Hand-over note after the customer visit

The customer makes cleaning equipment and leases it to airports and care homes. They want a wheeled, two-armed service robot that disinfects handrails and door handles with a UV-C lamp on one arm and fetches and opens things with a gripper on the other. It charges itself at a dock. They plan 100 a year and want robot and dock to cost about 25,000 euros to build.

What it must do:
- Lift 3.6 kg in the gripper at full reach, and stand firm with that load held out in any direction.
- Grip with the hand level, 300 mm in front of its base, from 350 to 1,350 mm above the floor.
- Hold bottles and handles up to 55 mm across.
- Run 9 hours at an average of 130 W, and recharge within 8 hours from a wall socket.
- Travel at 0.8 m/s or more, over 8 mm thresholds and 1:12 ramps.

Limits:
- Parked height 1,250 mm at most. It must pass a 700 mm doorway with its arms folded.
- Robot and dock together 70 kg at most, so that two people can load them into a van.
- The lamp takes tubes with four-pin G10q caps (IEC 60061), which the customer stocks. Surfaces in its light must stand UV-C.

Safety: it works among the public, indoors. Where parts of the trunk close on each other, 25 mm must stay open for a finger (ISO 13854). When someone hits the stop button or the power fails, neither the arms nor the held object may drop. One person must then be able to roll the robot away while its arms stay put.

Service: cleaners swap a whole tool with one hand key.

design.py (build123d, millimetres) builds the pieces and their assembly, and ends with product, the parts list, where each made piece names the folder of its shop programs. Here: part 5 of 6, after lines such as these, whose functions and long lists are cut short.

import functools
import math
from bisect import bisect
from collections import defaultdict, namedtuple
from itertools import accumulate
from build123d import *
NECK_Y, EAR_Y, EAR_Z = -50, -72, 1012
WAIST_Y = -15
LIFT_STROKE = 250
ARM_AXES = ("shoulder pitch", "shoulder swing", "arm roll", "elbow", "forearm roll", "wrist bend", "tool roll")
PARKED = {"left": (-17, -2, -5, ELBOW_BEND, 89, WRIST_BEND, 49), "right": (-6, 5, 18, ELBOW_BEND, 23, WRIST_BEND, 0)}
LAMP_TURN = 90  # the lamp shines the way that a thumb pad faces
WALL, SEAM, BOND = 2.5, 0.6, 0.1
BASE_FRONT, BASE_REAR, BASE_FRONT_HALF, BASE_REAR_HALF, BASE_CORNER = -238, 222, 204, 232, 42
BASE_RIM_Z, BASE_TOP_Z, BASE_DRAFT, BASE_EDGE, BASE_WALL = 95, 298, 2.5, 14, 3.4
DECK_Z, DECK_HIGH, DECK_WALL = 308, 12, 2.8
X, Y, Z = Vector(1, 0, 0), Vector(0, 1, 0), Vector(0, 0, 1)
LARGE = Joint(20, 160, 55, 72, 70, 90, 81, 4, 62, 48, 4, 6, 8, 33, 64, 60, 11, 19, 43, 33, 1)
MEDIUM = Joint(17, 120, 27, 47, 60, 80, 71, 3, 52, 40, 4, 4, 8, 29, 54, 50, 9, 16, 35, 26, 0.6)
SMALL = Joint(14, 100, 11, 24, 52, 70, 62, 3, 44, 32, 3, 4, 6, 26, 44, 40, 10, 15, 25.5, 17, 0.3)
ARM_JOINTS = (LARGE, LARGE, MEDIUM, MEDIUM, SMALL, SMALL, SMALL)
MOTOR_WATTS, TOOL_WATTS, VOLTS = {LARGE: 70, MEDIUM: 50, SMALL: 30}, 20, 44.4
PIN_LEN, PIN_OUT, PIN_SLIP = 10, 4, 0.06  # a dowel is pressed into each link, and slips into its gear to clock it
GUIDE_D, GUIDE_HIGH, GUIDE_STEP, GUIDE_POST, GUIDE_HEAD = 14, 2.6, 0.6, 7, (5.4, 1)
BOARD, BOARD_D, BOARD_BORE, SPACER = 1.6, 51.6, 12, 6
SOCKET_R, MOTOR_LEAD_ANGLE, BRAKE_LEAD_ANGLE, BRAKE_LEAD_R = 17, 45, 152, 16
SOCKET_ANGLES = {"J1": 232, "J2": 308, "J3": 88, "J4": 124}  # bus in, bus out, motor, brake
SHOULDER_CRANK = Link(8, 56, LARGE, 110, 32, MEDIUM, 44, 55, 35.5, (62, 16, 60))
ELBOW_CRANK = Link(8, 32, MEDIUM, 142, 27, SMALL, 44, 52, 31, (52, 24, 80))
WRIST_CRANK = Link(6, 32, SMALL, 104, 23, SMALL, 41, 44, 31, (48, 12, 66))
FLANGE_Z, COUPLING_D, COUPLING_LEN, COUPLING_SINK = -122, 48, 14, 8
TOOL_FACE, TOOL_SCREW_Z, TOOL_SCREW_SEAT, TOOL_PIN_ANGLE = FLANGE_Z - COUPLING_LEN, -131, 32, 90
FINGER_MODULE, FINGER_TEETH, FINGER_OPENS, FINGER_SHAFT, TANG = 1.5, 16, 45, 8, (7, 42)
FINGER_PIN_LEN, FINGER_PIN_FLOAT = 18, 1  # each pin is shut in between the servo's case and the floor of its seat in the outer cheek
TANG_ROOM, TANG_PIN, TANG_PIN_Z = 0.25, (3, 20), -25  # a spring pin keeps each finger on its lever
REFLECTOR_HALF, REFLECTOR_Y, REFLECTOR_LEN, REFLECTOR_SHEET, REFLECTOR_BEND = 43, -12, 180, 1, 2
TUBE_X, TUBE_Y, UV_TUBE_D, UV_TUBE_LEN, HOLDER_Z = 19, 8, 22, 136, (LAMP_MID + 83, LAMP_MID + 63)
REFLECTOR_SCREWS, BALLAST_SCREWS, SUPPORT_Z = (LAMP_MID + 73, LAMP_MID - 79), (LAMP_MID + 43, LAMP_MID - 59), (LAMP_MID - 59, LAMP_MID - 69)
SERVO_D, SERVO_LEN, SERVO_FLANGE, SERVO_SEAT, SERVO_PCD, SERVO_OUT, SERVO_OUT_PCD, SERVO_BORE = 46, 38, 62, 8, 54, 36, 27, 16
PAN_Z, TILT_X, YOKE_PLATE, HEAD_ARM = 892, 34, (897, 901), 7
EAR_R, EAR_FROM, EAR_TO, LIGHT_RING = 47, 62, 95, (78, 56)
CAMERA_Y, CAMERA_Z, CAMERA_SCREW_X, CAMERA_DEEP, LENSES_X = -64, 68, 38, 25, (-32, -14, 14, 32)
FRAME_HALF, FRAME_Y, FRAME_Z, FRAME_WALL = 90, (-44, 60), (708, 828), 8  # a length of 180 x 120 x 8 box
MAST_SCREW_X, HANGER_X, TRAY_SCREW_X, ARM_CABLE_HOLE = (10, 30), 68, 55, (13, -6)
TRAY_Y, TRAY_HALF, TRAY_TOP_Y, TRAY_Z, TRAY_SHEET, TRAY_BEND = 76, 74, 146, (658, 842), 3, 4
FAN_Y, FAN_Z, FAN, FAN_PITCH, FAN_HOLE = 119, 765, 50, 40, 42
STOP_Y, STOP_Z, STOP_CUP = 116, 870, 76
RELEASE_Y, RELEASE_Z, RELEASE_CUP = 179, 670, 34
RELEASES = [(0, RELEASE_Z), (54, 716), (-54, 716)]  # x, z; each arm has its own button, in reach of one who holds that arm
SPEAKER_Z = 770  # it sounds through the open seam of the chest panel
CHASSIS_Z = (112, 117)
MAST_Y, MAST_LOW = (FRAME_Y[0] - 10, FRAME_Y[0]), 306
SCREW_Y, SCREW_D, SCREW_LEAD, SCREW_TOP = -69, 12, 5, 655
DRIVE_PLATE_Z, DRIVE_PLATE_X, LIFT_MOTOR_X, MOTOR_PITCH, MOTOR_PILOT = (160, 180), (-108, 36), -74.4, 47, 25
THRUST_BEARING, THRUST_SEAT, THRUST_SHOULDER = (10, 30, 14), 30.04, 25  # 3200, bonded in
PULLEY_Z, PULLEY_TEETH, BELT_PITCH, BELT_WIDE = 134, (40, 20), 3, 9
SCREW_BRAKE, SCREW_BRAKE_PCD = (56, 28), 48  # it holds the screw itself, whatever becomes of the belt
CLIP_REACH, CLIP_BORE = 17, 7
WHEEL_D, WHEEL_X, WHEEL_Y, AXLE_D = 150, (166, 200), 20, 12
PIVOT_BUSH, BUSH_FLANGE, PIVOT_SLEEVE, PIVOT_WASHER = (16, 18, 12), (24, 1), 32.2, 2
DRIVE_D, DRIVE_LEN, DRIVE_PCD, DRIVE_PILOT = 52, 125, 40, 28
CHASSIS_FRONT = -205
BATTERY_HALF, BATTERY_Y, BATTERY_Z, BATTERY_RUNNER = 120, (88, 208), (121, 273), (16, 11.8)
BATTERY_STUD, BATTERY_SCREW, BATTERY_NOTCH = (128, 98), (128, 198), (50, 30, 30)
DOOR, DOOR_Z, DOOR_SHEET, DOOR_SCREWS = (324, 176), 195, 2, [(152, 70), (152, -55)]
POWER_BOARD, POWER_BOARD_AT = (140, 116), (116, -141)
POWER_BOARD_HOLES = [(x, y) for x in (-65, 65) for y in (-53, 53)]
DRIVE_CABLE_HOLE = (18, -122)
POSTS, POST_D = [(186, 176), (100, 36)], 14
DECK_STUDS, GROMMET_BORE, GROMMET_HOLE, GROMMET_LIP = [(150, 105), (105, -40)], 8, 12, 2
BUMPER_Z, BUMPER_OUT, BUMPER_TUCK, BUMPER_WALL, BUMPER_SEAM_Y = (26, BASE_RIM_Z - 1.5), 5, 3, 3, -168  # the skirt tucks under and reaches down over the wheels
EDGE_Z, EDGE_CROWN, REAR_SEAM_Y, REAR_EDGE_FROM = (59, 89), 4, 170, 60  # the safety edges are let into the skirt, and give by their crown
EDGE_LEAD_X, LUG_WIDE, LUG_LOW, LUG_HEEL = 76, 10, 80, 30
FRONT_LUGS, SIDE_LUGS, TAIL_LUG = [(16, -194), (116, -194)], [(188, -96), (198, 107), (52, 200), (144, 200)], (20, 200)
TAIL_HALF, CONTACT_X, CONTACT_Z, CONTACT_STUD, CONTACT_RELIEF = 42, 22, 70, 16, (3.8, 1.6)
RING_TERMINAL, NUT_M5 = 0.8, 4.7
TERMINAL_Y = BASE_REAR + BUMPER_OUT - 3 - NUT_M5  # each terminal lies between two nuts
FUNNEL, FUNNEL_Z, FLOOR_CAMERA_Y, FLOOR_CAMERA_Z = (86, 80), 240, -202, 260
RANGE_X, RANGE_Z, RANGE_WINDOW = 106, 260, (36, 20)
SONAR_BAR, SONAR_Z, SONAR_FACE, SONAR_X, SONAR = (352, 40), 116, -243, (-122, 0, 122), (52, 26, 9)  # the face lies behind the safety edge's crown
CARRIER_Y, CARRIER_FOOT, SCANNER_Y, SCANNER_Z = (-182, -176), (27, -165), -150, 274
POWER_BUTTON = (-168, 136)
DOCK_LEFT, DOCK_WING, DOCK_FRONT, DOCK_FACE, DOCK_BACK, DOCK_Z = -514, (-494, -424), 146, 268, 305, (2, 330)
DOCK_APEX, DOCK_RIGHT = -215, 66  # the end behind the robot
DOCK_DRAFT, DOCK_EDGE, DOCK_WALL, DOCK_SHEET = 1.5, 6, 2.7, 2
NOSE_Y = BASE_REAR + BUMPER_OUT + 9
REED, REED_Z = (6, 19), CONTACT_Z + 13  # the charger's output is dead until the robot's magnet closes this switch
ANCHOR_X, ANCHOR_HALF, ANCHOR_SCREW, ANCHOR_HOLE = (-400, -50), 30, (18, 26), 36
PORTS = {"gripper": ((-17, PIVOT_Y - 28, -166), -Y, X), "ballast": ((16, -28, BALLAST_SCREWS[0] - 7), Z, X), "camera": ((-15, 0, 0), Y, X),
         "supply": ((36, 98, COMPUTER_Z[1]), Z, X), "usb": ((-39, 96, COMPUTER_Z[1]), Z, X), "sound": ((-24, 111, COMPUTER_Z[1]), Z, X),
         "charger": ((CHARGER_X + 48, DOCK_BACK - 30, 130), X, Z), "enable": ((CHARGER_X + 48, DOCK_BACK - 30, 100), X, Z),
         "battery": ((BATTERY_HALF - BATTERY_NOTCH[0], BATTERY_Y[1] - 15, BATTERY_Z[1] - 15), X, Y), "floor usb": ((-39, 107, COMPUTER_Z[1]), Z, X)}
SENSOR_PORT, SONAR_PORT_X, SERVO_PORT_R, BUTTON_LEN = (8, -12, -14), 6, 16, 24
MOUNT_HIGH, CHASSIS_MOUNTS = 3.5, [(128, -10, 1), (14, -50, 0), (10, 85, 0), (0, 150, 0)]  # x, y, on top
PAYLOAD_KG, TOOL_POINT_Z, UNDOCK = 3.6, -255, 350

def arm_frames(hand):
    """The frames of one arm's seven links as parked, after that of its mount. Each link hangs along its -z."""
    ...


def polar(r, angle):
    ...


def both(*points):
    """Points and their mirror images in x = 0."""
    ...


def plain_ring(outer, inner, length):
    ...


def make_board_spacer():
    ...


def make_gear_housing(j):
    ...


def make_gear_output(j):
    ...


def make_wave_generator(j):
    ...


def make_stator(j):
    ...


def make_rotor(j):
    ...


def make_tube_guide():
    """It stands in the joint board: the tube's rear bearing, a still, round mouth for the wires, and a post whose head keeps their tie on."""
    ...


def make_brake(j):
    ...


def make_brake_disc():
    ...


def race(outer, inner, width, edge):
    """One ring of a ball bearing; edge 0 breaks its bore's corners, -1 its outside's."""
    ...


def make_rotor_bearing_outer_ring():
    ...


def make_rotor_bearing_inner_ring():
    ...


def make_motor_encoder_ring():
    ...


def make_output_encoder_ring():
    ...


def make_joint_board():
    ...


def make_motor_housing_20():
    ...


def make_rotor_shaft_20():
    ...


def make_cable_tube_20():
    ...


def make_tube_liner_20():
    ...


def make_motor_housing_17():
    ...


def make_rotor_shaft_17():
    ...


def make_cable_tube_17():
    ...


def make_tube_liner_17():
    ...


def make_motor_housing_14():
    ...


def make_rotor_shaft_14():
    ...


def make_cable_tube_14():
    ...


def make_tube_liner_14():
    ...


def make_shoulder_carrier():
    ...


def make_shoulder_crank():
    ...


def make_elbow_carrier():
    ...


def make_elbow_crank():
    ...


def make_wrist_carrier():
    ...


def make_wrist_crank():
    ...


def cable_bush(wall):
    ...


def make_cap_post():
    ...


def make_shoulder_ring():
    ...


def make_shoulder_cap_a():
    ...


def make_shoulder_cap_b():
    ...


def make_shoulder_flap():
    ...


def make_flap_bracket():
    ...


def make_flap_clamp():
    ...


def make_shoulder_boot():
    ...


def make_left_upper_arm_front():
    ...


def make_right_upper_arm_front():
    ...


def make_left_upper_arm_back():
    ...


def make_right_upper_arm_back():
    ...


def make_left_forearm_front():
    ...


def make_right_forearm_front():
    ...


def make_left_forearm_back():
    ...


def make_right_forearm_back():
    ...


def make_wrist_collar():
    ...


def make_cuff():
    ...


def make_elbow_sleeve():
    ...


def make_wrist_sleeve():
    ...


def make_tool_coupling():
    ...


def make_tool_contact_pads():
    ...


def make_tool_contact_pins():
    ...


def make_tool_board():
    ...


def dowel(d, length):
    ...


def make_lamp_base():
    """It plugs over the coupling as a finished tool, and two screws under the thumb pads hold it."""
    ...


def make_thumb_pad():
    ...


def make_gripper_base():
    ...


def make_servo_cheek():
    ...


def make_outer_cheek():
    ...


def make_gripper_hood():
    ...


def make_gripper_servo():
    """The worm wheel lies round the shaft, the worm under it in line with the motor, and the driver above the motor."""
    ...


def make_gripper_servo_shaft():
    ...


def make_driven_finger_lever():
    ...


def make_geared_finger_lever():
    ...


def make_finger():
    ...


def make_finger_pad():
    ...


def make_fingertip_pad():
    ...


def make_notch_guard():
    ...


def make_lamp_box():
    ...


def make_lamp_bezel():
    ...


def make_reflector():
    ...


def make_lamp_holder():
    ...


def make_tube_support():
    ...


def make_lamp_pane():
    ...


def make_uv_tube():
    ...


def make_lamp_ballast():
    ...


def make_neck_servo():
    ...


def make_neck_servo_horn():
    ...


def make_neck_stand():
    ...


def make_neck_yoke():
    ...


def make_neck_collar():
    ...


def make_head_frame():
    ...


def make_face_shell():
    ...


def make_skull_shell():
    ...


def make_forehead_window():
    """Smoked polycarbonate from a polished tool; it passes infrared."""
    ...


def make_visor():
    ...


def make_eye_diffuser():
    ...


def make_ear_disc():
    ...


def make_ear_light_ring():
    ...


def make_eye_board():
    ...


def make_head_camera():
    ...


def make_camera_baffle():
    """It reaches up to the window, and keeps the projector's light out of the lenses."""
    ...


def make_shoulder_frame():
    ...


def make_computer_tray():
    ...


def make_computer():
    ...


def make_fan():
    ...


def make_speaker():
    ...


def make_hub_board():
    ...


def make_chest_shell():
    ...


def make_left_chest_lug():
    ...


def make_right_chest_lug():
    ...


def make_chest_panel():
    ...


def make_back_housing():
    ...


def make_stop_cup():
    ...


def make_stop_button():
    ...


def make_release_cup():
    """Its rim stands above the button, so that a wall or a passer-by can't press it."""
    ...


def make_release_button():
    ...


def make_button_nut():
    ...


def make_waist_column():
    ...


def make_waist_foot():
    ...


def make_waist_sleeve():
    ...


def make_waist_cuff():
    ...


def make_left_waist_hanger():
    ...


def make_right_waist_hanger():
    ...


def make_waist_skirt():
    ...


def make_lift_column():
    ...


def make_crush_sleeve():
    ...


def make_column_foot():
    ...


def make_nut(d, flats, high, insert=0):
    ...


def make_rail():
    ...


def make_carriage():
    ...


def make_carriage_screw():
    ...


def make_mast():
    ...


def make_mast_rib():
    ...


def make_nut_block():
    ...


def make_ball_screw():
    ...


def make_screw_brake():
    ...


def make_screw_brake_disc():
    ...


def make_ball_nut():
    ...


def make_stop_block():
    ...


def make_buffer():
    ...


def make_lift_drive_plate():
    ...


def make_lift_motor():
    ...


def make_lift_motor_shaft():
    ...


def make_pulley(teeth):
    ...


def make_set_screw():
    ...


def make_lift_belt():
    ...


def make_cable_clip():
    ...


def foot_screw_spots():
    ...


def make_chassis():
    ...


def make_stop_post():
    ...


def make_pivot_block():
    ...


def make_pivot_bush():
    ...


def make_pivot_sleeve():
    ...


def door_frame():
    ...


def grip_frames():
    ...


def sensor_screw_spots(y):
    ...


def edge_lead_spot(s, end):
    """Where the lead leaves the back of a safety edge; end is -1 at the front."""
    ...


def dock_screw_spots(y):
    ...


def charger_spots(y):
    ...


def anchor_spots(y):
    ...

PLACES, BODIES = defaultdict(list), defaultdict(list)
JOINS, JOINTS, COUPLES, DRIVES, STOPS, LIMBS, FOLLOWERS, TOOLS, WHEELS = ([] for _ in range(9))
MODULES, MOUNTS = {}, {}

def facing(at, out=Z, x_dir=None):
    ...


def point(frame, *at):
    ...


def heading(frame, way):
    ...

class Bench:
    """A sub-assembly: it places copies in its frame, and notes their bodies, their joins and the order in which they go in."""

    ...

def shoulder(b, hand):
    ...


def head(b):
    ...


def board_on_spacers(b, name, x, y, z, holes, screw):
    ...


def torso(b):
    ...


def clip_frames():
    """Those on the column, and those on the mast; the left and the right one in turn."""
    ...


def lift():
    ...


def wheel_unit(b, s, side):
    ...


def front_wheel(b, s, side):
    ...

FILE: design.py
def base():
    b, (low, top) = Bench("base"), CHASSIS_Z
    chassis = b.put("Chassis")
    for n, (x, y, on_top) in enumerate(CHASSIS_MOUNTS):
        b.mount(n, chassis, (x, y, CHASSIS_Z[on_top]), Z if on_top else -Z, X)
    b.take("lift", lift(), Z * 20)
    b.screws("Cap screw M6x12", [(*p, low) for p in foot_screw_spots()], -Z)
    b.several("Shell post", Z * 20, [Pos(p) for p in both(*POSTS)])
    b.screws("Cap screw M5x16", [(*p, low) for p in both(*POSTS)], -Z)
    for s, side in ((1, "left"), (-1, "right")):
        wheel_unit(b, s, side)
        front_wheel(b, s, side)
    tail = Bench("base")
    tail.put("Dock magnet", Y * -10, at=facing((0, BASE_REAR + BUMPER_OUT - 3, REED_Z), -Y), glue=tail.put("Contact carrier"))
    tail.several("Charging contact", Y * 20, [facing(p, Y) for p in both((CONTACT_X, BASE_REAR + BUMPER_OUT, CONTACT_Z))])
    for y in (TERMINAL_Y + NUT_M5, TERMINAL_Y - RING_TERMINAL):
        tail.several("Nut M5", Y * -14, [facing(p, -Y) for p in both((CONTACT_X, y, CONTACT_Z))])
    b.take("contacts", tail, Z * -40)
    for side, out, over in (("Left", X, Location()), ("Right", -X, Pos(Z=sum(EDGE_Z)) * Rot(0, 180, 0))):
        front, _, rear = (b.put(f"{side} {where} bumper", *way) for where, way in (("front", [Z * -10, Y * -90]), ("side", [Z * -120]), ("rear", [Z * -120])))
        b.put("Front safety edge", (out - Y) * 15, at=over, glue=front)
        b.put("Rear safety edge", (out + Y) * 15, at=over, glue=rear)
    b.screws("Tapping screw 2.9x16", [(*p, top) for p in both(*FRONT_LUGS, *SIDE_LUGS, TAIL_LUG)], Z)
    b.several("Shoulder screw", Z * 15, [Pos(p) for p in both((*BATTERY_STUD, top))])
    board_on_spacers(b, "Power board", *POWER_BOARD_AT, top, POWER_BOARD_HOLES, "Cap screw M3x12")
    eyes = Bench("base")
    eyes.put("Sensor carrier")
    eyes.put("Floor camera", Y * -20, at=Pos(0, CARRIER_Y[0], FLOOR_CAMERA_Z))
    eyes.several("Range sensor", Y * -20, [Pos(p) for p in both((RANGE_X, CARRIER_Y[0], RANGE_Z))])
    eyes.screws("Cap screw M3x10", sensor_screw_spots(CARRIER_Y[1]), Y)
    eyes.put("Laser scanner", Z * 20, at=Pos(0, SCANNER_Y, SCANNER_Z))
    eyes.screws("Tapping screw 2.9x9.5", both((28, SCANNER_Y, SCANNER_Z + 3)), Z)
    b.take("sensors", eyes, Z * 20)
    b.screws("Cap screw M4x12", both((*CARRIER_FOOT, top + 6)), Z)
    cover, lid = Bench("base"), Bench("base")
    shell = cover.put("Base shell")
    cover.put("Sensor panel", Y * -45, glue=shell)
    bar = cover.put("Sonar bar", Y * -20, glue=shell)
    for x in SONAR_X:
        cover.put("Sonar", Y * -15, at=Pos(x, SONAR_FACE, SONAR_Z), glue=bar)
    for frame in grip_frames():
        cover.put("Side grip", heading(frame, Z) * 20, at=frame * Pos(Z=BOND), glue=shell)
    for at in both(*DOOR_SCREWS):
        cover.put("Door boss", Y * -10, at=door_frame() * Pos(*at, -BASE_WALL - BOND - 10), glue=shell)
    grommets = [cover.put("Deck grommet", Z * 10, at=Pos(at), snap=shell) for at in both(*DECK_STUDS)]
    b.take("base shell", cover, Z * 750)
    b.screws("Button screw M4x12", [(*p, BASE_TOP_Z) for p in both(*POSTS)], Z)
    deck = lid.put("Deck")
    for at, grommet in zip(both(*DECK_STUDS), grommets):
        lid.put("Deck stud", Z * -20, at=Pos(at), glue=deck, snap=grommet)
    lid.put("Power button", Z * 30, at=Pos(*POWER_BUTTON, DECK_Z + DECK_HIGH + BOND))
    lid.put("Button nut", Z * -25, at=Pos(*POWER_BUTTON, DECK_Z + DECK_HIGH - DECK_WALL - 4))
    foot = lid.put("Waist foot", Z * 20, at=Pos(0, WAIST_Y, BOND), glue=deck)
    lid.put("Waist column", Z * 20, at=Pos(0, WAIST_Y, BOND), glue=foot)
    b.take("deck", lid, Z * 540)
    b.put("Battery", Y * 160)
    b.screws("Cap screw M5x16", both((*BATTERY_SCREW, top + BATTERY_RUNNER[1])), Z)
    b.on("base", door_frame())
    b.put("Battery door", Z * 20)
    b.screws("Tapping screw 2.9x13", [(*p, DOOR_SHEET) for p in both(*DOOR_SCREWS)], Z)
    return b


def dock():
    b, nose, back, behind = Bench("dock"), Bench("dock"), Bench("dock"), DOCK_BACK + DOCK_SHEET
    shell = b.put("Dock shell")
    for x, y, z in dock_screw_spots(DOCK_BACK):
        b.put("Dock block", Y * 25, at=Pos(x, y, z) * Rot(0, 180 * (z > DOCK_Z[1] / 2), 0), glue=shell)
    b.put("Dock foot", Y * -50, glue=shell)
    holder = nose.put("Dock nose", glue=shell)
    for at in both((CONTACT_X, NOSE_Y, CONTACT_Z)):
        nose.put("Dock contact", Y * -25, at=Pos(at), glue=holder)
    nose.put("Reed switch", Y * 30, at=facing((0, NOSE_Y + 1.5, REED_Z), Y), glue=holder)
    b.take("dock nose", nose, Y * -20)
    back.put("Dock back", at=facing((0, behind, 0), -Y, X))
    back.several("Dock anchor", Y * 10, [Pos(x, behind) for x in ANCHOR_X])
    back.screws("Cap screw M5x8", anchor_spots(DOCK_BACK), -Y)
    back.put("Charger", Y * -20)
    back.screws("Cap screw M3x8", charger_spots(behind), Y)
    b.take("charger", back, Y * 60)
    b.screws("Tapping screw 2.9x13", dock_screw_spots(behind), Y)
    JOINTS.append({"name": "undock", "type": "slide", "on": "base", "moves": "dock", "at": (0, NOSE_Y, CONTACT_Z), "axis": Y, "range": (0, UNDOCK), "loose": True})
    return b


@functools.cache
def lay_out():
    """Places every copy, and gives the order of assembly."""
    b = base()
    torso(b)
    head(b)
    for hand in PARKED:
        shoulder(b, hand)
    b.on("base")
    b.take("dock", dock(), Y * 150)
    return b.steps


def copies(name, piece):
    lay_out()
    return [place * piece for place in PLACES[name]]


# ---------------------------------------------------------------- Wiring
HARNESSES = []
# The nets of plugs, from pin 1 on. A joint's bus shares the motors' current among three pairs.
ARM_BUS = "+48V GND +48V GND +48V GND BRAKES RELEASE CANH CANL"
TOOL_BUS = "+48V GND +48V GND +48V GND CANH CANL"
POWER_TRUNK = "LOGIC LEFT_ARM RIGHT_ARM GND GND GND"
SIGNAL_TRUNK = "STOP_1A STOP_2A CANH STANDBY AUX STOP_1B STOP_2B CANL RELEASE GND"
STOP_LOOPS = "STOP_1A STOP_1B STOP_2A STOP_2B"
RELEASE_LOOPS = "STANDBY RELEASE STANDBY RELEASE_LEFT STANDBY RELEASE_RIGHT"  # of the wheels, and of each arm
COMPUTER_LEAD = "CANH CANH_RIGHT CANH_LEFT CANH_HEAD COMPUTER CANL CANL_RIGHT CANL_LEFT CANL_HEAD GND"
USB_CABLE = {"kind": "USB robot cable", "d": 3, "amps": 0.6}
CAN_PAIR = {"kind": "2x0.08 twisted pair robot cable", "d": 1.8}
BUS_D = 4  # an arm's bus
COLOURS = {"GND": "black", "CANH": "yellow", "CANL": "green", "U": "brown", "V": "orange", "W": "blue", "BRAKE": "grey", "BRAKES": "orange", "EARS": "blue", "STOP": "violet",
           "ON": "white", "RELEASE": "white", "ENABLE": "white", "TX": "yellow", "RX": "green"}


def socket(board, ref, **more):
    return {"board": board, "ref": ref, **more}


def port(copy, by, at, out, row=X, frame=Location(), **more):
    return {"on": copy, "by": by, "at": point(frame, at), "out": heading(frame, out), "row": heading(frame, row), **more}


def taped(copy, at, along, frame=Location()):
    return {"by": "tape", "on": copy, "at": point(frame, at), "along": heading(frame, along)}


def tied(copy, at, along, frame=Location()):
    return {"tie": copy, "at": point(frame, at), "along": heading(frame, along)}


def mounted(key, bundle):
    copy, frame = MOUNTS[key]
    return tied(copy, (0, 0, MOUNT_HIGH + bundle / 2), Y, frame)


def cores(nets, size, amps, signal=None, a="a", b="b"):
    """Wires from pin to like pin. Where a signal size is given, only the supply's wires carry the amps; amps may be given for each pin."""
    rows = []
    for pin, net in enumerate(nets.split(), 1):
        kind = net.split(">")[0].split("_")[0]
        thin, load = signal and kind in ("CANH", "CANL", "STOP", "TX", "RX"), amps[pin - 1] if isinstance(amps, tuple) else amps
        if net != "-":
            rows.append([net, f"{a}.{pin}", f"{b}.{pin}", f"{signal if thin else size} {COLOURS.get(kind, 'red')}", 0.05 if thin else load])
    return rows


def bus(rail, size, amps, line=""):
    return cores(f"{rail} GND CANH{line} CANL{line}", size, amps, "AWG26 PTFE")


def paired(wires):
    """These wires, with each CAN line as a twisted pair."""
    core = lambda net, a, b, wire, amps: [net, a[2:], b[2:], wire.split()[-1], amps]
    highs, lows = ([core(*row) for row in wires if row[0].startswith(line)] for line in ("CANH", "CANL"))
    return {"wires": [row for row in wires if not row[0].startswith("CAN")], "cables": [{**CAN_PAIR, "from": "a", "to": "b", "cores": pair} for pair in zip(highs, lows)]}

def loom(name, after, ends, runs, frame=Location(), **conductors):
    """A tree of runs. Each run is its cover, then names of ends, holds, free lengths and points in frame."""
    holds, laid_runs = [], []
    for cover, *way in runs:
        holds += [item for item in way if isinstance(item, dict) and item not in holds]
        via = [f"hold {holds.index(item) + 1}" if isinstance(item, dict) else point(frame, item) if isinstance(item, (tuple, Vector)) else item for item in way]
        laid_runs.append({"via": via, **({"cover": cover} if cover else {})})
    HARNESSES.append({"name": name.capitalize(), "after": after, "ends": ends, "holds": {f"hold {n}": hold for n, hold in enumerate(holds, 1)}, "runs": laid_runs, **conductors})


def harness(name, after, a, way, b, wires, frame=Location(), cover=None):
    """One run from end a to end b: a ready-made cable, wires twisted together, or wires beside twisted CAN pairs."""
    conductors = {"cables": [{**wires, "from": "a", "to": "b"}]} if isinstance(wires, dict) else {"wires": wires} if cover == "twisted" else paired(wires)
    loom(name, after, {"a": a, "b": b}, [(cover, "a", *way, "b")], frame, **conductors)


def charging_wires():
    return [[net, f"a.{pin}", f"{net}.1", f"AWG18 silicone {COLOURS.get(net, 'red')}", 6] for pin, net in enumerate(("GND", "CHARGE"), 1)]


def module_leads(name, m):
    j = m.size
    for title, copy, ref, start, r, angle, z, wires, length in (
            ("motor", m.stator, "J3", max(j.air / 2 + 2, SOCKET_R - 1), SOCKET_R, MOTOR_LEAD_ANGLE, j.brake - 1, cores("U V W", "AWG26 PTFE", 1.5), 55),
            ("brake", m.brake, "J4", BRAKE_LEAD_R, BRAKE_LEAD_R, BRAKE_LEAD_ANGLE, j.floor, cores("BRAKES BRAKE", "AWG26 PTFE", 0.1), 36)):
        crest = (*polar(r, (angle + SOCKET_ANGLES[ref]) / 2), j.board + (16 if ref == "J3" else 14))
        harness(f"{name} {title} leads", m.board, socket(m.board, ref, fitted_in_place=True), [length, crest, (*polar(r, angle), j.board + 7), (*polar(r, angle), j.back - 3)],
                port(copy, "lead", (*polar(start, angle), z), Z, Vector(polar(1, angle + 90)), m.frame, pitch=0.9), wires, m.frame)


def through_tube(m, frame, length, **when):
    """From a joint board's outlet to the tie on the guide's post, and on down the cable tube, with its points in frame."""
    j, local = m.size, lambda *p: point(frame.inverse() * m.frame, p)
    post = tied(m.guide, (*polar(2.2, SOCKET_ANGLES["J2"] + 180), j.board + BOARD + GUIDE_POST - 2), -Z, m.frame) | when
    return [32, local(*polar(7, SOCKET_ANGLES["J2"]), j.board + 18), post, length, local(0, 0, j.board - 15), local(0, 0, 0)]


def arm_bus(n, nets=ARM_BUS):
    """The wires that feed axis n and all beyond it, each motor and the tool at its rated power."""
    amps = (sum(MOTOR_WATTS[j] for j in ARM_JOINTS[n:]) + TOOL_WATTS) / VOLTS
    return cores(nets, "AWG24 PTFE flex", (*[round(amps / 3, 1)] * 6, 0.8, 0.01, 0, 0), "AWG28 PTFE flex")


def arm_wiring(hand, side):
    """Each bus is loose wires of 0.05 mm strands and a twisted pair, drawn as parked; the fitter lays it without twist at the middle of its joint's range.
    The forearm roll and the tool roll turn too far for the pair's jacket: there the CAN wires are twisted without one."""
    modules, twin = [MODULES[hand, n] for n in range(len(ARM_AXES))], {"keyed": "inlet white, outlet black"}
    for axis, m in zip(ARM_AXES, modules):
        module_leads(f"{hand} {axis}", m)
    s, own = 1 if hand == "left" else -1, hand.upper()
    x, y = s * ARM_CABLE_HOLE[0], ARM_CABLE_HOLE[1]
    harness(f"{hand} bus 1", "Hub board-1", socket("Hub board-1", f"J{1 + side}", keyed="by its label"), [145, (x, 3, 855), (x, y, 835), (s * 9, y + 2, 805), (s * 5, 5 + s * 14, 768), (s * 10, 5 + s * 12, 756)],
            socket(modules[0].board, "J1", **twin), arm_bus(0, ARM_BUS.replace("+48V", f"{own}_ARM>+48V").replace("RELEASE CANH CANL", f"RELEASE_{own}>RELEASE CANH_{own}>CANH CANL_{own}>CANL")))
    groove = lambda name, n, k, z, out=-Y: taped(f"{name}-{side}", out * (k.ring_at + 2) + Z * z, -Z, modules[n].frame) | {"by": "glue"}  # potted in silicone
    buses = (("shoulder swing", 135, [(0, -60, 46), mounted((hand, 1), BUS_D), 75, (-2, -52, 90), (-6, -26, 97)]),
             ("arm", 125, [(46, 0, 123), groove("Shoulder crank", 2, SHOULDER_CRANK, 100, X), 104, (41, 0, 75), (30, -6, 76), (20, -23, 77), (4, -27, 82), (-6, -20, 89)]),
             ("elbow", 190, [(0, -176, 33), mounted((hand, 3), BUS_D), 135, (0, -62, 22), (0, -36, 66), (-4, -26, 84)]),
             ("forearm", 115, [(0, -46, 153), groove("Elbow crank", 4, ELBOW_CRANK, 132), 82, (0, -40, 108), (-6, -20, 98)]),
             ("wrist bend", 100, [(0, -59, 40), mounted((hand, 5), BUS_D), 70, (-2, -44, 68), (-6, -22, 81)]),
             ("cuff", 105, [(0, -43, 116), groove("Wrist crank", 6, WRIST_CRANK, 99), 60, (0, -38, 79), (-3, -29, 79), (-7, -20, 83)]))
    for n, (step, length, way) in enumerate(buses, 1):  # each way lies in the frame of the module that it feeds
        last, m, when = modules[n - 1], modules[n], {"after": "Hub board-1"} if n == 1 else {}
        harness(f"{hand} bus {n + 1}", f"@{hand} {step}", socket(last.board, "J2", **twin, **when), [*through_tube(last, m.frame, length, **when), *way],
                socket(m.board, "J1", fitted_in_place=True, **twin), arm_bus(n), m.frame, "twisted" if ARM_AXES[n - 1] == "forearm roll" else None)
    tool, last, pads = arm_frames(hand)[7], modules[-1], f"Tool contact pads-{side}"
    wires = [[net, start, f"b.{pole}", *rest] for pole, (net, start, _, *rest) in enumerate(arm_bus(len(ARM_AXES), ARM_BUS.replace("BRAKES RELEASE", "- -")), 1)]
    harness(f"{hand} tool bus", pads, socket(last.board, "J2", fitted_in_place=True, **twin), through_tube(last, tool, 88), port(pads, "lead", (0, 0, TOOL_FACE + 3), Z, X, tool, pitch=1.27), wires, tool, "twisted")
    outlet, line = socket(f"Tool board-{side}", "J2"), bus("TOOL", "AWG26 PTFE", 0.5)
    if hand == "left":
        harness("gripper lead", "@finger drive", outlet, [60, (0, -12, -160), (0, -26, -164), (-10, -32, -166)], port("Gripper servo-1", "JST GH 4", *PORTS["gripper"], tool), line, tool, "twisted")
    else:
        tool *= Rot(0, 0, -LAMP_TURN)
        harness("ballast lead", "Lamp ballast-1", outlet, [128, (8, -18, -200), (16, -28, -243)], port("Lamp ballast-1", "JST GH 4", *PORTS["ballast"], tool), line, tool, "twisted")
        harness("lamp leads", "Lamp holder-1", port("Lamp ballast-1", "lead", (-16, -28, BALLAST_SCREWS[0] - 7), Z, X, tool), [90, (-12, -28, -223), (-4, -18, -205)],
                port("Lamp holder-1", "spring", (0, REFLECTOR_Y + 3.5, HOLDER_Z[0]), Z, X, tool, pitch=3), cores("TUBE_1 RETURN_1 TUBE_2 RETURN_2", "AWG24 PTFE 600 V", 0.2), tool)


def head_wiring():
    hub, head, neck = "Hub board-1", Pos(0, EAR_Y, EAR_Z), [(0, NECK_Y + 16, 838), (0, NECK_Y, 858), (0, NECK_Y, 905)]
    up_neck = lambda x: [(x, y, z) for _, y, z in neck]
    harness("pan lead", "Neck servo-1", socket(hub, "J9", keyed="both alike"), [104, (31, 2, 858), (22, -12, 846), (13, -28, 837), (15, -44, 838)],
            port("Neck servo-1", "JST PH 4", (SERVO_PORT_R, NECK_Y, PAN_Z - SERVO_LEN), -Z, Y), bus("+12V", "AWG24 PTFE", 0.9, "_HEAD"), cover="twisted")
    harness("head bus", "Neck servo-2", socket(hub, "J8", keyed="both alike", after="Neck servo-1"), [265, (-26, 2, 860), (-5, -14, 850), *up_neck(-3), (-10, -56, 960), (-20, -68, 988)],
            port("Neck servo-2", "JST PH 4", (TILT_X - SERVO_LEN, EAR_Y, EAR_Z - SERVO_PORT_R), -X, Y, keyed="both alike"), bus("+12V", "AWG24 PTFE", 1.2, "_HEAD"), cover="twisted")
    harness("eye bus", "@head", port("Neck servo-2", "JST PH 4", (TILT_X - SERVO_LEN, 0, SERVO_PORT_R), -X, Y, head, keyed="both alike"), [85, (-22, 2, 12), (-26, -12, -2), (-17, -34, -9)],
            socket("Eye board-1", "J1"), cores("+12V GND CANH_HEAD>CANH CANL_HEAD>CANL", "AWG26 PTFE", 0.3), head, "twisted")
    for s, ref, ear in ((1, "J2", 1), (-1, "J3", 2)):
        y = -sum(LIGHT_RING) / 4
        harness(f"ear lead {ear}", "@head", socket("Eye board-1", ref, keyed="both alike"), [148, (s * 18, -36, 26), (s * 28, -16, 52), (s * 46, -18, 48), (s * 58, -29, 24), (s * 70, y, 6), (s * 80, y, 0)],
                port(f"Ear LED ring-{ear}", "JST SH 2", (s * (EAR_TO - 8), y, 0), X * -s, Z, head), cores("+12V EARS", "AWG28 PTFE", 0.1), head, "twisted")
    harness("camera cable", "@head", port("Computer-1", "USB-C", *PORTS["usb"], after="Neck servo-1", keyed="both alike"),
            [520, (-39, 88, 852), (-22, 55, 874), (0, 10, 866), (3, -14, 845), *up_neck(3), (-6, -44, 950), (-30, -44, 1000), (-32, -56, 1050), (-18, -92, 1079)],
            port("Head camera-1", "USB-C", *PORTS["camera"], head * Pos(0, CAMERA_Y, CAMERA_Z)), USB_CABLE)


def torso_wiring():
    hub, tray = "Hub board-1", lambda x, z: taped("Computer tray-1", (x, TRAY_Y + TRAY_SHEET + 1.3, z), -Z)
    harness("computer lead", "@computer", socket(hub, "J4", keyed="by its label"), [115, (38, 70, 872), (38, 94, 845)], port("Computer-1", "Micro-Fit 2x5", *PORTS["supply"]),
            cores(COMPUTER_LEAD, "AWG20 silicone", 4.2, "AWG26 PTFE"))
    harness("speaker lead", "@computer", port("Computer-1", "JST PH 2", *PORTS["sound"]), [350, (-28, 118, 817), (-48, 117, 824), (-58, 100, 845), (-62, 70, 864), (-74, 0, 862), (-66, -62, 842), (-25, -68, 814)],
            port("Speaker-1", "lead", (0, MAST_Y[0] - 8, SPEAKER_Z + 25), Z), cores("SOUND GND", "AWG26 PTFE", 0.6), cover="twisted")
    for s, ref, fan in ((1, "J6", 1), (-1, "J7", 2)):
        harness(f"fan lead {fan}", "@computer", socket(hub, ref, keyed="both alike"), [105, (s * 70, 60, 854), (s * 79, 85, 835)],
                port(f"Fan-{fan}", "lead", (s * (TRAY_HALF + 5), FAN_Y - 16, FAN_Z + FAN / 2), Z), cores("COMPUTER GND", "AWG26", 0.1), cover="twisted")
    harness("stop lead", "@computer", socket(hub, "J5"), [62, (-8, 62, 856), (-8, 79, 848), tray(-8, 826), 125, (-10, 96, 808), (-14, 128, 808), (0, 138, 812), (3, 122, 822)],
            port("Stop button-1", "JST PH 4", (0, STOP_Y, STOP_Z - BUTTON_LEN), -Z, keyed="red plug"), cores(STOP_LOOPS, "AWG26 PTFE", 0.01), cover="twisted")
    first, fork, far = (taped("Computer tray-1", (x, TRAY_Y + TRAY_SHEET + 2, z), way) for x, z, way in ((-63, 805, -Z), (-63, 684, -Z), (63, 684, Z)))
    buttons = {name: port(f"Release button-{n}", "JST PH 2", (x, RELEASE_Y - BUTTON_LEN, z), -Y, keyed="by its colour")
               for n, (name, (x, z)) in enumerate(zip(("wheels", "left", "right"), RELEASES), 1)}
    pins = [f"{name}.{pin}" for name in buttons for pin in (1, 2)]
    loom("release lead", "@computer", {"a": socket(hub, "J11"), **buttons},
         [("twisted", "a", 98, (-38, 60, 858), (-60, 78, 850), first, 122, fork), ("twisted", fork, 149, (-58, 95, 662), (-30, 105, 655), (0, 125, 668), "wheels"),
          ("twisted", fork, 170, (-52, 88, 656), (0, 90, 652), (52, 88, 656), far, 135, (64, 90, 722), (60, 112, 732), "left"),
          ("twisted", fork, 145, (-65, 96, 656), (-64, 112, 680), (-58, 118, 712), "right")],
         wires=[[net, start, pin, *rest] for pin, (net, start, _, *rest) in zip(pins, cores(RELEASE_LOOPS, "AWG24 PTFE", 0.8))])


def trunks():
    """Power climbs the left of the lift and signals its right, each through a hanging loop."""
    hub, power = "Hub board-1", "Power board-1"
    clips = [{"by": f"Cable clip-{n}", "at": point(frame, CLIP_REACH, 0, CLIP_BORE / 2 + 1.2), "along": Z, "after": power} for n, frame in enumerate(sum(clip_frames(), []), 1)]

    def climb(s):
        low, middle, high, turn, mast, top = clips[s < 0::2]
        return [low, 131, middle, 106, high, 120, (s * 26, 17, 635), turn, 2 * LIFT_STROKE, (s * 49, 16, 460), (s * 49, -21, 418), (s * 50, -58, 460), mast, 111, top]

    harness("power trunk", "@shoulders", socket(power, "J6", after=power), [310, (68, -80, 200), (62, -20, 215), (48, 28, 232), (18, 30, 268), (6, 18, 310), *climb(1), 150, (55, -44, 860), (55, -8, 882)],
            socket(hub, "J1"), cores(POWER_TRUNK, "AWG18 silicone", (1.4, 7.9, 7.9, 5.8, 5.8, 5.8)), cover="braid")
    fork, way = taped("Lift drive plate-1", (DRIVE_PLATE_X[1] + 3.5, -50, 172), Y) | {"after": power}, climb(-1)
    ends = {"a": socket(power, "J10", after=power), "b": socket(hub, "J10", keyed="by its label"), "computer": port("Computer-1", "USB-C", *PORTS["floor usb"], after="@computer", keyed="both alike"),
            "camera": port("Floor camera-1", "USB-C", (0, CARRIER_Y[0] + SENSOR_PORT[1], FLOOR_CAMERA_Z + SENSOR_PORT[2]), -Z, after="@sensors")}
    lines = paired(cores(SIGNAL_TRUNK, "AWG24 silicone", 2.1, "AWG26 silicone"))
    loom("signal trunk", "@shoulders", ends,
         [("braid", "a", 95, (56, -100, 170), fork, 265, (50, -10, 180), (40, 34, 200), (0, 38, 240), (-6, 20, 305), *way, 135, (-53, -44, 852), (-54, -8, 870), "b"),
          (None, "camera", 215, (18, -196, 192), (42, -178, 180), (40, -120, 186), fork), (None, way[-1], 262, (-44, -44, 856), (-44, 10, 878), (-46, 66, 864), (-42, 100, 852), "computer")],
         wires=lines["wires"], cables=[*lines["cables"], {**USB_CABLE, "from": "camera", "to": "computer"}])


def drive_wiring():
    power, (x, y), top = "Power board-1", DRIVE_CABLE_HOLE, CHASSIS_Z[1]
    post = tied("Shell post-3", (POSTS[1][0] + POST_D / 2 + 4.5, POSTS[1][1], 195), Z)
    harness("battery lead", power, socket(power, "J1"), [155, (150, -84, 180), (120, -62, 150), mounted(0, 9), 105, (112, 26, 145), post, 250, (128, 70, 240), (146, 150, 250), (130, 190, 258)],
            port("Battery-1", "XT60", *PORTS["battery"], after="Battery-1"), cores("GND BATTERY", "AWG12 silicone", 25), cover="braid")
    for s, ref, n, side in ((1, "J3", 1, "left"), (-1, "J4", 2, "right")):
        harness(f"{side} wheel lead", power, socket(power, ref, keyed="by its label"), [245 - 15 * s, (42, y - 18 + 7 * s, 160), (x + 3 + 5 * s, y - 4 + 4 * s, top), (x + 2 + 8 * s, y + 18, 84), (s * 32, WHEEL_Y - 60, 75)],
                port(f"Wheel drive-{n}", "lead", (s * 34, WHEEL_Y + 2 - DRIVE_D / 2, WHEEL_D / 2), -Y),
                cores(f"{side.upper()}_WHEEL GND CANH CANL RELEASE", "AWG20 silicone", (2.7, 2.7, 0, 0, 0.2), "AWG26 PTFE"), cover="braid")
    harness("lift lead", power, socket(power, "J5"), [95, (44, -118, 166), taped("Lift drive plate-1", (-8, SCREW_Y - 33.5, 172), -X), 145, (-45, -114, 190), (-66, -126, 236)],
            port("Lift motor-1", "lead", (LIFT_MOTOR_X, SCREW_Y - 27, 250), -Y), bus("LIFT", "AWG20 silicone", 2.4), cover="braid")
    harness("screw brake lead", "Screw brake-1", port("Screw brake-1", "lead", (-22, SCREW_Y, DRIVE_PLATE_Z[1] + SCREW_BRAKE[1]), Z, Y), [60, (-26, SCREW_Y, 240)],
            port("Lift motor-1", "spring", (LIFT_MOTOR_X + 27, SCREW_Y, 250), X, Z, pitch=2.5), cores("LIFT BRAKE", "AWG24 PTFE", 0.15), cover="twisted")


def sensor_wiring():
    power, (x, y), (low, top) = "Power board-1", DRIVE_CABLE_HOLE, CHASSIS_Z
    rings = {net: port(f"Charging contact-{n}", "ring M5", (s * CONTACT_X, TERMINAL_Y, CONTACT_Z), X * -s, -Y, after=f"Charging contact-{n}") for net, n, s in (("GND", 2, -1), ("CHARGE", 1, 1))}
    fork = mounted(3, 4.6)
    loom("charging lead", power, {"a": socket(power, "J2"), **rings},
         [(None, "a", 315, (150, -112, 178), (70, -124, 186), (x - 4, y + 2, 140), (x - 6, y + 8, low - 4), mounted(1, 4.6), 137, mounted(2, 4.6), 67, fork),
          *((None, fork, 90, (s * 2, 190, 100), (s * 4, 208, 76), net) for s, net in ((-1, "GND"), (1, "CHARGE")))], wires=charging_wires())
    above, below = (lambda u: taped("Chassis-1", (u, CHASSIS_FRONT + 3, top + 1), -X)), lambda u, v: taped("Chassis-1", (u, v, low - 1), Y)
    web = lambda s, side: taped(f"{side} rear bumper-1", (s * (SIDE_LUGS[2][0] + LUG_WIDE / 2 + 1), 190, 96), Y)
    aft = lambda s, side: [230, (64, -186 + 4 * s, 160), (x - 4 + 2 * s, y - 14, 140), (x - 9 + 2 * s, y - 6, low - 4), below(4 * s - 13, -60), 141, below(4 * s - 13, 80), 140, (s * 30, 125, 96), web(s, side), 50, (s * 70, 208, 82)]
    ways = ([120, (92, -204, 146), (80, -216, 110), (76, -224, 80)], [80, (76, -202, 146), (52, -204, 124), above(32), 83, above(-50), 85, (-70, -214, 110), (-76, -224, 80)], aft(1, "Left"), aft(-1, "Right"))
    for n, (way, (s, end)) in enumerate(zip(ways, both((1, -1), (1, 1))), 1):
        harness(f"edge lead {n}", power, socket(power, f"J{11 + n}", fitted_in_place=True, keyed="by its label"), way,
                port(f"{'Rear' if end > 0 else 'Front'} safety edge-{1 + (s < 0)}", "lead", edge_lead_spot(s, end), Y * -end), cores(f"EDGE_{n} GND", "AWG26 PTFE", 0.001), cover="twisted")
    line, alike = bus("+5V", "AWG26 PTFE", 0.2, "_SENSORS"), {"keyed": "both alike"}
    under = lambda copy, at: port(copy, "JST GH 4", (at, CARRIER_Y[0] + SENSOR_PORT[1], RANGE_Z + SENSOR_PORT[2]), -Z, **alike)
    u, front, sag = SENSOR_PORT[0], CARRIER_Y[0] + SENSOR_PORT[1], RANGE_Z - 40
    harness("range chain 1", "@sensors", socket(power, "J8", **alike), [125, (88, -190, 190)], under("Range sensor-1", RANGE_X + u), line, cover="twisted")
    harness("range chain 2", "@sensors", under("Range sensor-1", RANGE_X - u), [115, (70, front, sag), taped("Sensor carrier-1", (0, CARRIER_Y[0] - 1.3, sag), -X), 115, (-70, front, sag)],
            under("Range sensor-2", u - RANGE_X), line, cover="twisted")
    harness("scanner lead", "@sensors", socket(power, "J11", keyed="blue plug"), [100, (45, -168, 165), taped("Sensor carrier-1", (24, CARRIER_Y[1] + 1.3, 215), Z), 130, (44, -140, 252), (42, -118, 278)],
            port("Laser scanner-1", "lead", (23, 0, 10), X, Y, Pos(0, SCANNER_Y, SCANNER_Z) * Rot(0, 0, 40)), cores("+5V GND TX RX", "AWG26 PTFE", 0.4, "AWG26 PTFE"), cover="twisted")
    rear = SONAR_FACE + SONAR[2]
    behind = lambda n, s: port(f"Sonar-{n + 1}", "JST GH 4", (SONAR_X[n] + s * SONAR_PORT_X, rear, SONAR_Z), Y, **alike)
    # This lead and the button's are long enough for deck and shell to slide up the raised waist.
    harness("sonar chain 1", "@sensors", socket(power, "J9", **alike), [310, (128, -172, 190), (150, -170, 235), (156, -208, 205), (132, -216, 135)], behind(2, 1), line, cover="twisted")
    for n in (2, 1):
        harness(f"sonar chain {4 - n}", "Sonar-3", behind(n, -1), [130, (SONAR_X[n] - 20, rear + 17, SONAR_Z), (SONAR_X[n - 1] + 20, rear + 17, SONAR_Z)], behind(n - 1, 1), line, cover="twisted")
    left, right = (taped(f"Shell post-{n}", (s * POSTS[1][0], POSTS[1][1] + POST_D / 2 + 1.3, 275), -X) for n, s in ((3, 1), (4, -1)))
    harness("button lead", "@sensors", socket(power, "J7", keyed="by its label"), [335, (156, -160, 190), (148, -20, 260), (128, 40, 275), left, 202, right, 330, (-150, 50, 250), (-170, 70, 185), (-170, 125, 195)],
            port("Power button-1", "JST PH 4", (*POWER_BUTTON, DECK_Z + DECK_HIGH - BUTTON_LEN), -Z), cores("ON GND +5V GND", "AWG26 PTFE", 0.02), cover="twisted")


def dock_wiring():
    wall = DOCK_FACE + DOCK_WALL
    on_wall = lambda off, z: [taped("Dock shell-1", (x, wall + off, z), X) for x in (DOCK_APEX + 20, -60)]
    (first, fork), tips = on_wall(2.4, 115), (("GND", 2, -1), ("CHARGE", 1, 1))
    loom("dock lead", "@dock nose", {"a": port("Charger-1", "XT30", *PORTS["charger"]), **{net: port(f"Dock contact-{n}", "solder", (s * CONTACT_X, NOSE_Y + 20, CONTACT_Z), Y) for net, n, s in tips}},
         [(None, "a", 235, (-345, 270, 170), (-290, 282, 165), first, 138, fork), *((None, fork, 110 + 20 * s, (s * CONTACT_X, wall + 12, CONTACT_Z + 8), net) for net, _, s in tips)], wires=charging_wires())
    first, last = on_wall(1.2, 95)
    harness("enable lead", "@dock nose", port("Charger-1", "JST PH 2", *PORTS["enable"]), [235, (-345, 272, 65), (-290, 282, 62), first, 136, last, 80, (-12, wall + 8, REED_Z + 6)],
            port("Reed switch-1", "lead", (0, NOSE_Y + 1.5 + REED[1], REED_Z), Y), cores("ENABLE GND", "AWG26 PTFE", 0.01), cover="twisted")


def wiring():
    lay_out()
    drive_wiring()
    sensor_wiring()
    dock_wiring()
    torso_wiring()
    trunks()
    head_wiring()
    for side, hand in enumerate(PARKED, 1):
        arm_wiring(hand, side)
    return HARNESSES


# ---------------------------------------------------------------- Product
# The links are A356-T6, heat treated before they are cut, with a proof stress of 190 MPa or more; the grade is listed without its temper
ALU, CAST, WHITE, DARK = "aluminium 6061-T6", "aluminium A356", "white paint", "dark grey plastic"
MOTOR_60, MOTOR_50, MOTOR_40 = (f"frameless brushless motor {j.stator} mm, 48 V {watts} W, {torque} N m" for (j, watts), torque in zip(MOTOR_WATTS.items(), (0.46, 0.3, 0.15)))
GRIP_SERVO = "worm-geared servo 48 V 20 W, 2.5 N m (3.6 peak), 23 rpm, self-locking, CAN, with hardened pinion shaft m1.5 z8"
NECK_SERVO = "hollow-shaft servo 12 V 10 W, spur gears 200:1, CAN"
RAIL = "profile rail MGN15 x 400 with two MGN15C carriages"
BALL_SCREW = "ball screw 12 x 5, 521 long, end machined and keyed, with flange nut"
SCREW_BEARING = "double-row angular contact ball bearing 3200, 10 x 30 x 14"
LIFT_MOTOR = "brushless servo motor 48 V 100 W with absolute encoder, CAN driver and output for a brake"
LIFT_BRAKE = "spring-applied brake 56 mm, 1 N m, 48 V 6 W, keyed hub 12"
WHEEL_DRIVE = "brushless gear motor 48 V 120 W, planetary 20:1, with brake, brake release input, encoder and CAN driver"
OMNI_WHEEL = "double omni wheel 100 x 50, ball bearings, bore 8, 50 kg"


def gear_name(j):
    return f"hollow high-torque strain wave reducer, size {j.gear}, {j.ratio}:1, with crossed roller bearing and seals"


def brake_name(j):
    return f"flat hollow spring-applied brake {j.brake_d} mm, {j.holding} N m, 48 V 4 W"


def made(folder, material, finish, **more):
    return {"folder": folder, "material": material, "finish": finish, **more}


def bought(name, material, finish, grams, **more):
    return {"bought": name, "material": material, "finish": finish, "grams": grams, **more}


def plain(entry):
    """An entry in lists and numbers only."""
    if isinstance(entry, dict):
        return {key: plain(value) for key, value in entry.items()}
    if isinstance(entry, (list, tuple, Vector)):
        return [plain(value) for value in entry]
    return round(entry, 6) if isinstance(entry, float) else entry


def outward(body="base"):
    """The joints from the base out."""
    return [j for joint in JOINTS if joint["on"] == body for j in (joint, *outward(joint["moves"]))]


def arm_pose(hand, *angles):
    return {f"{hand} {axis}": angle - parked for axis, angle, parked in zip(ARM_AXES, angles, PARKED[hand])}


SHOW = [{"move": {"roll": UNDOCK, "undock": UNDOCK, "lift": 220, "head pan": -35, "head tilt": 20, **arm_pose("right", 20, 15, 0, 84, 0, -10, 0)}, "seconds": 1.6},
        {"light": True, "seconds": 0.2},
        {"move": {"head pan": -60, **arm_pose("right", 30, 40, -30, 80, 35, -25, 30)}, "seconds": 1.2},
        {"move": {"head pan": 25, "head tilt": 10, "grip": FINGER_OPENS, **arm_pose("left", 35, 15, 0, 80, 0, -25, 0)}, "seconds": 1.4},
        {"move": {"grip": 12, "left tool roll": 20}, "seconds": 0.7},
        {"move": {"roll": 0, "undock": 0, "lift": 0, "head pan": 0, "head tilt": 0, "grip": 0, **arm_pose("left", *PARKED["left"]), **arm_pose("right", *PARKED["right"])}, "seconds": 1.8}]

if __name__ == "__main__":
    assembly = Compound(children=[
        *copies("Chassis", make_chassis()),  # Chassis
        *copies("Board spacer", make_board_spacer()),  # Board spacer
        *copies("Rotor bearing outer ring", make_rotor_bearing_outer_ring()),  # Rotor bearing outer ring
        *copies("Rotor bearing inner ring", make_rotor_bearing_inner_ring()),  # Rotor bearing inner ring
        *copies("Motor encoder ring", make_motor_encoder_ring()),  # Motor encoder ring
        *copies("Output encoder ring", make_output_encoder_ring()),  # Output encoder ring
        *copies("Joint board", make_joint_board()),  # Joint board
        *copies("Tube guide", make_tube_guide()),  # Tube guide
        *copies("Dowel 3x10", dowel(3, PIN_LEN)),  # Dowel 3x10
        *copies("Dowel 4x10", dowel(4, PIN_LEN)),  # Dowel 4x10
        *copies("Coupling dowel", dowel(3, COUPLING_LEN + 2 * PIN_OUT)),  # Coupling dowel
        *copies("Gear housing 20", make_gear_housing(LARGE)),  # Gear housing 20
        *copies("Gear output 20", make_gear_output(LARGE)),  # Gear output 20
        *copies("Wave generator 20", make_wave_generator(LARGE)),  # Wave generator 20
        *copies("Stator 20", make_stator(LARGE)),  # Stator 20
        *copies("Rotor 20", make_rotor(LARGE)),  # Rotor 20
        *copies("Brake 20", make_brake(LARGE)),  # Brake 20
        *copies("Brake disc 20", make_brake_disc()),  # Brake disc 20
        *copies("Motor housing 20", make_motor_housing_20()),  # Motor housing 20
        *copies("Rotor shaft 20", make_rotor_shaft_20()),  # Rotor shaft 20
        *copies("Cable tube 20", make_cable_tube_20()),  # Cable tube 20
        *copies("Tube liner 20", make_tube_liner_20()),  # Tube liner 20
        *copies("Gear housing 17", make_gear_housing(MEDIUM)),  # Gear housing 17
        *copies("Gear output 17", make_gear_output(MEDIUM)),  # Gear output 17
        *copies("Wave generator 17", make_wave_generator(MEDIUM)),  # Wave generator 17
        *copies("Stator 17", make_stator(MEDIUM)),  # Stator 17
        *copies("Rotor 17", make_rotor(MEDIUM)),  # Rotor 17
        *copies("Brake 17", make_brake(MEDIUM)),  # Brake 17
        *copies("Brake disc 17", make_brake_disc()),  # Brake disc 17
        *copies("Motor housing 17", make_motor_housing_17()),  # Motor housing 17
        *copies("Rotor shaft 17", make_rotor_shaft_17()),  # Rotor shaft 17
        *copies("Cable tube 17", make_cable_tube_17()),  # Cable tube 17
        *copies("Tube liner 17", make_tube_liner_17()),  # Tube liner 17
        *copies("Gear housing 14", make_gear_housing(SMALL)),  # Gear housing 14
        *copies("Gear output 14", make_gear_output(SMALL)),  # Gear output 14
        *copies("Wave generator 14", make_wave_generator(SMALL)),  # Wave generator 14
        *copies("Stator 14", make_stator(SMALL)),  # Stator 14
        *copies("Rotor 14", make_rotor(SMALL)),  # Rotor 14
        *copies("Brake 14", make_brake(SMALL)),  # Brake 14
        *copies("Brake disc 14", make_brake_disc()),  # Brake disc 14
        *copies("Motor housing 14", make_motor_housing_14()),  # Motor housing 14
        *copies("Rotor shaft 14", make_rotor_shaft_14()),  # Rotor shaft 14
        *copies("Cable tube 14", make_cable_tube_14()),  # Cable tube 14
        *copies("Tube liner 14", make_tube_liner_14()),  # Tube liner 14
        *copies("Shoulder carrier", make_shoulder_carrier()),  # Shoulder carrier
        *copies("Shoulder crank", make_shoulder_crank()),  # Shoulder crank
        *copies("Elbow carrier", make_elbow_carrier()),  # Elbow carrier
        *copies("Elbow crank", make_elbow_crank()),  # Elbow crank
        *copies("Wrist carrier", make_wrist_carrier()),  # Wrist carrier
        *copies("Wrist crank", make_wrist_crank()),  # Wrist crank
        *copies("Cable bush 8", cable_bush(8)),  # Cable bush 8
        *copies("Cable bush 6", cable_bush(6)),  # Cable bush 6
        *copies("Cap post", make_cap_post()),  # Cap post
        *copies("Shoulder ring", make_shoulder_ring()),  # Shoulder ring
        *copies("Shoulder cap A", make_shoulder_cap_a()),  # Shoulder cap A
        *copies("Shoulder cap B", make_shoulder_cap_b()),  # Shoulder cap B
        *copies("Shoulder flap", make_shoulder_flap()),  # Shoulder flap
        *copies("Flap bracket", make_flap_bracket()),  # Flap bracket
        *copies("Flap clamp", make_flap_clamp()),  # Flap clamp
        *copies("Shoulder boot", make_shoulder_boot()),  # Shoulder boot
        *copies("Left upper arm front", make_left_upper_arm_front()),  # Left upper arm front
        *copies("Right upper arm front", make_right_upper_arm_front()),  # Right upper arm front
        *copies("Left upper arm back", make_left_upper_arm_back()),  # Left upper arm back
        *copies("Right upper arm back", make_right_upper_arm_back()),  # Right upper arm back
        *copies("Left forearm front", make_left_forearm_front()),  # Left forearm front
        *copies("Right forearm front", make_right_forearm_front()),  # Right forearm front
        *copies("Left forearm back", make_left_forearm_back()),  # Left forearm back
        *copies("Right forearm back", make_right_forearm_back()),  # Right forearm back
        *copies("Wrist collar", make_wrist_collar()),  # Wrist collar
        *copies("Cuff", make_cuff()),  # Cuff
        *copies("Elbow sleeve", make_elbow_sleeve()),  # Elbow sleeve
        *copies("Wrist sleeve", make_wrist_sleeve()),  # Wrist sleeve
        *copies("Tool coupling", make_tool_coupling()),  # Tool coupling
        *copies("Tool contact pads", make_tool_contact_pads()),  # Tool contact pads
        *copies("Tool contact pins", make_tool_contact_pins()),  # Tool contact pins
        *copies("Tool board", make_tool_board()),  # Tool board
        *copies("Thumb pad", make_thumb_pad()),  # Thumb pad
        *copies("Finger pin", dowel(FINGER_SHAFT, FINGER_PIN_LEN)),  # Finger pin
        *copies("Lamp base", make_lamp_base()),  # Lamp base
        *copies("Gripper base", make_gripper_base()),  # Gripper base
        *copies("Servo cheek", make_servo_cheek()),  # Servo cheek
        *copies("Outer cheek", make_outer_cheek()),  # Outer cheek
        *copies("Spring pin", plain_ring(TANG_PIN[0], 1.8, TANG_PIN[1])),  # Spring pin
        *copies("Gripper hood", make_gripper_hood()),  # Gripper hood
        *copies("Notch guard", make_notch_guard()),  # Notch guard
        *copies("Gripper servo", make_gripper_servo()),  # Gripper servo
        *copies("Gripper servo shaft", make_gripper_servo_shaft()),  # Gripper servo shaft

        *copies("Driven finger lever", make_driven_finger_lever()),  # Driven finger lever
        *copies("Geared finger lever", make_geared_finger_lever()),  # Geared finger lever
        *copies("Finger", make_finger()),  # Finger
        *copies("Finger pad", make_finger_pad()),  # Finger pad
        *copies("Fingertip pad", make_fingertip_pad()),  # Fingertip pad
        *copies("Lamp box", make_lamp_box()),  # Lamp box
        *copies("Lamp bezel", make_lamp_bezel()),  # Lamp bezel
        *copies("Reflector", make_reflector()),  # Reflector
        *copies("Lamp holder", make_lamp_holder()),  # Lamp holder
        *copies("UV tube", make_uv_tube()),  # UV tube
        *copies("Tube support", make_tube_support()),  # Tube support
        *copies("Lamp pane", make_lamp_pane()),  # Lamp pane
        *copies("Lamp ballast", make_lamp_ballast()),  # Lamp ballast
        *copies("Neck servo", make_neck_servo()),  # Neck servo
        *copies("Neck servo horn", make_neck_servo_horn()),  # Neck servo horn
        *copies("Neck stand", make_neck_stand()),  # Neck stand
        *copies("Neck yoke", make_neck_yoke()),  # Neck yoke
        *copies("Neck collar", make_neck_collar()),  # Neck collar
        *copies("Head frame", make_head_frame()),  # Head frame
        *copies("Face shell", make_face_shell()),  # Face shell
        *copies("Skull shell", make_skull_shell()),  # Skull shell
        *copies("Forehead window", make_forehead_window()),  # Forehead window
        *copies("Visor", make_visor()),  # Visor
        *copies("Eye diffuser", make_eye_diffuser()),  # Eye diffuser
        *copies("Ear disc", make_ear_disc()),  # Ear disc
        *copies("Ear light ring", make_ear_light_ring()),  # Ear light ring
        *copies("Ear LED ring", plain_ring(LIGHT_RING[0] - 2, LIGHT_RING[1] + 2, 3)),  # Ear LED ring
        *copies("Eye board", make_eye_board()),  # Eye board
        *copies("Head camera", make_head_camera()),  # Head camera
        *copies("Camera baffle", make_camera_baffle()),  # Camera baffle
        *copies("Shoulder frame", make_shoulder_frame()),  # Shoulder frame
        *copies("Computer tray", make_computer_tray()),  # Computer tray
        *copies("Tray spacer", plain_ring(8, 4.3, TRAY_Y - FRAME_Y[1])),  # Tray spacer
        *copies("Computer", make_computer()),  # Computer
        *copies("Fan", make_fan()),  # Fan
        *copies("Speaker", make_speaker()),  # Speaker
        *copies("Hub board", make_hub_board()),  # Hub board
        *copies("Chest shell", make_chest_shell()),  # Chest shell
        *copies("Left chest lug", make_left_chest_lug()),  # Left chest lug
        *copies("Right chest lug", make_right_chest_lug()),  # Right chest lug
        *copies("Chest panel", make_chest_panel()),  # Chest panel
        *copies("Back housing", make_back_housing()),  # Back housing
        *copies("Stop cup", make_stop_cup()),  # Stop cup
        *copies("Stop button", make_stop_button()),  # Stop button
        *copies("Release cup", make_release_cup()),  # Release cup
        *copies("Release button", make_release_button()),  # Release button
        *copies("Button nut", make_button_nut()),  # Button nut
        *copies("Waist column", make_waist_column()),  # Waist column
        *copies("Waist foot", make_waist_foot()),  # Waist foot
        *copies("Waist sleeve", make_waist_sleeve()),  # Waist sleeve
        *copies("Waist cuff", make_waist_cuff()),  # Waist cuff
        *copies("Left waist hanger", make_left_waist_hanger()),  # Left waist hanger
        *copies("Right waist hanger", make_right_waist_hanger()),  # Right waist hanger
        *copies("Waist skirt", make_waist_skirt()),  # Waist skirt
        *copies("Lift column", make_lift_column()),  # Lift column
        *copies("Crush sleeve", make_crush_sleeve()),  # Crush sleeve
        *copies("Column foot", make_column_foot()),  # Column foot
        *copies("Lock nut M6", make_nut(6, 10, 5.2, 1.8)),  # Lock nut M6
        *copies("Lock nut M8", make_nut(8, 13, 6.8, 2.4)),  # Lock nut M8
        *copies("Lock nut M4", make_nut(4, 7, 3.2, 1.8)),  # Lock nut M4
        *copies("Motor washer", plain_ring(12, 4.3, 1.6)),  # Motor washer
        *copies("Nut M5", make_nut(5, 8, NUT_M5)),  # Nut M5
        *copies("Screw lock nut", make_nut(10, 16, 5)),  # Screw lock nut
        *copies("Rail", make_rail()),  # Rail
        *copies("Carriage", make_carriage()),  # Carriage
        *copies("Carriage screw M3x14", make_carriage_screw()),  # Carriage screw M3x14
        *copies("Mast", make_mast()),  # Mast
        *copies("Mast rib", make_mast_rib()),  # Mast rib
        *copies("Nut block", make_nut_block()),  # Nut block
        *copies("Ball screw", make_ball_screw()),  # Ball screw
        *copies("Ball nut", make_ball_nut()),  # Ball nut
        *copies("Stop block", make_stop_block()),  # Stop block
        *copies("Buffer", make_buffer()),  # Buffer
        *copies("Lift drive plate", make_lift_drive_plate()),  # Lift drive plate
        *copies("Screw bearing outer ring", race(THRUST_BEARING[1], 19.3, THRUST_BEARING[2], -1)),  # Screw bearing outer ring
        *copies("Screw bearing inner ring", race(19, THRUST_BEARING[0], THRUST_BEARING[2], 0)),  # Screw bearing inner ring
        *copies("Lift motor", make_lift_motor()),  # Lift motor
        *copies("Lift motor shaft", make_lift_motor_shaft()),  # Lift motor shaft
        *copies("Screw brake", make_screw_brake()),  # Screw brake
        *copies("Screw brake disc", make_screw_brake_disc()),  # Screw brake disc
        *copies("Screw pulley", make_pulley(PULLEY_TEETH[0])),  # Screw pulley
        *copies("Motor pulley", make_pulley(PULLEY_TEETH[1])),  # Motor pulley
        *copies("Set screw", make_set_screw()),  # Set screw
        *copies("Lift belt", make_lift_belt()),  # Lift belt
        *copies("Cable clip", make_cable_clip()),  # Cable clip
        *copies("Pivot block", make_pivot_block()),  # Pivot block
        *copies("Pivot bush", make_pivot_bush()),  # Pivot bush
        *copies("Pivot sleeve", make_pivot_sleeve()),  # Pivot sleeve
        *copies("Pivot washer", plain_ring(24, 8.4, PIVOT_WASHER)),  # Pivot washer
        *copies("Stop post", make_stop_post()),  # Stop post
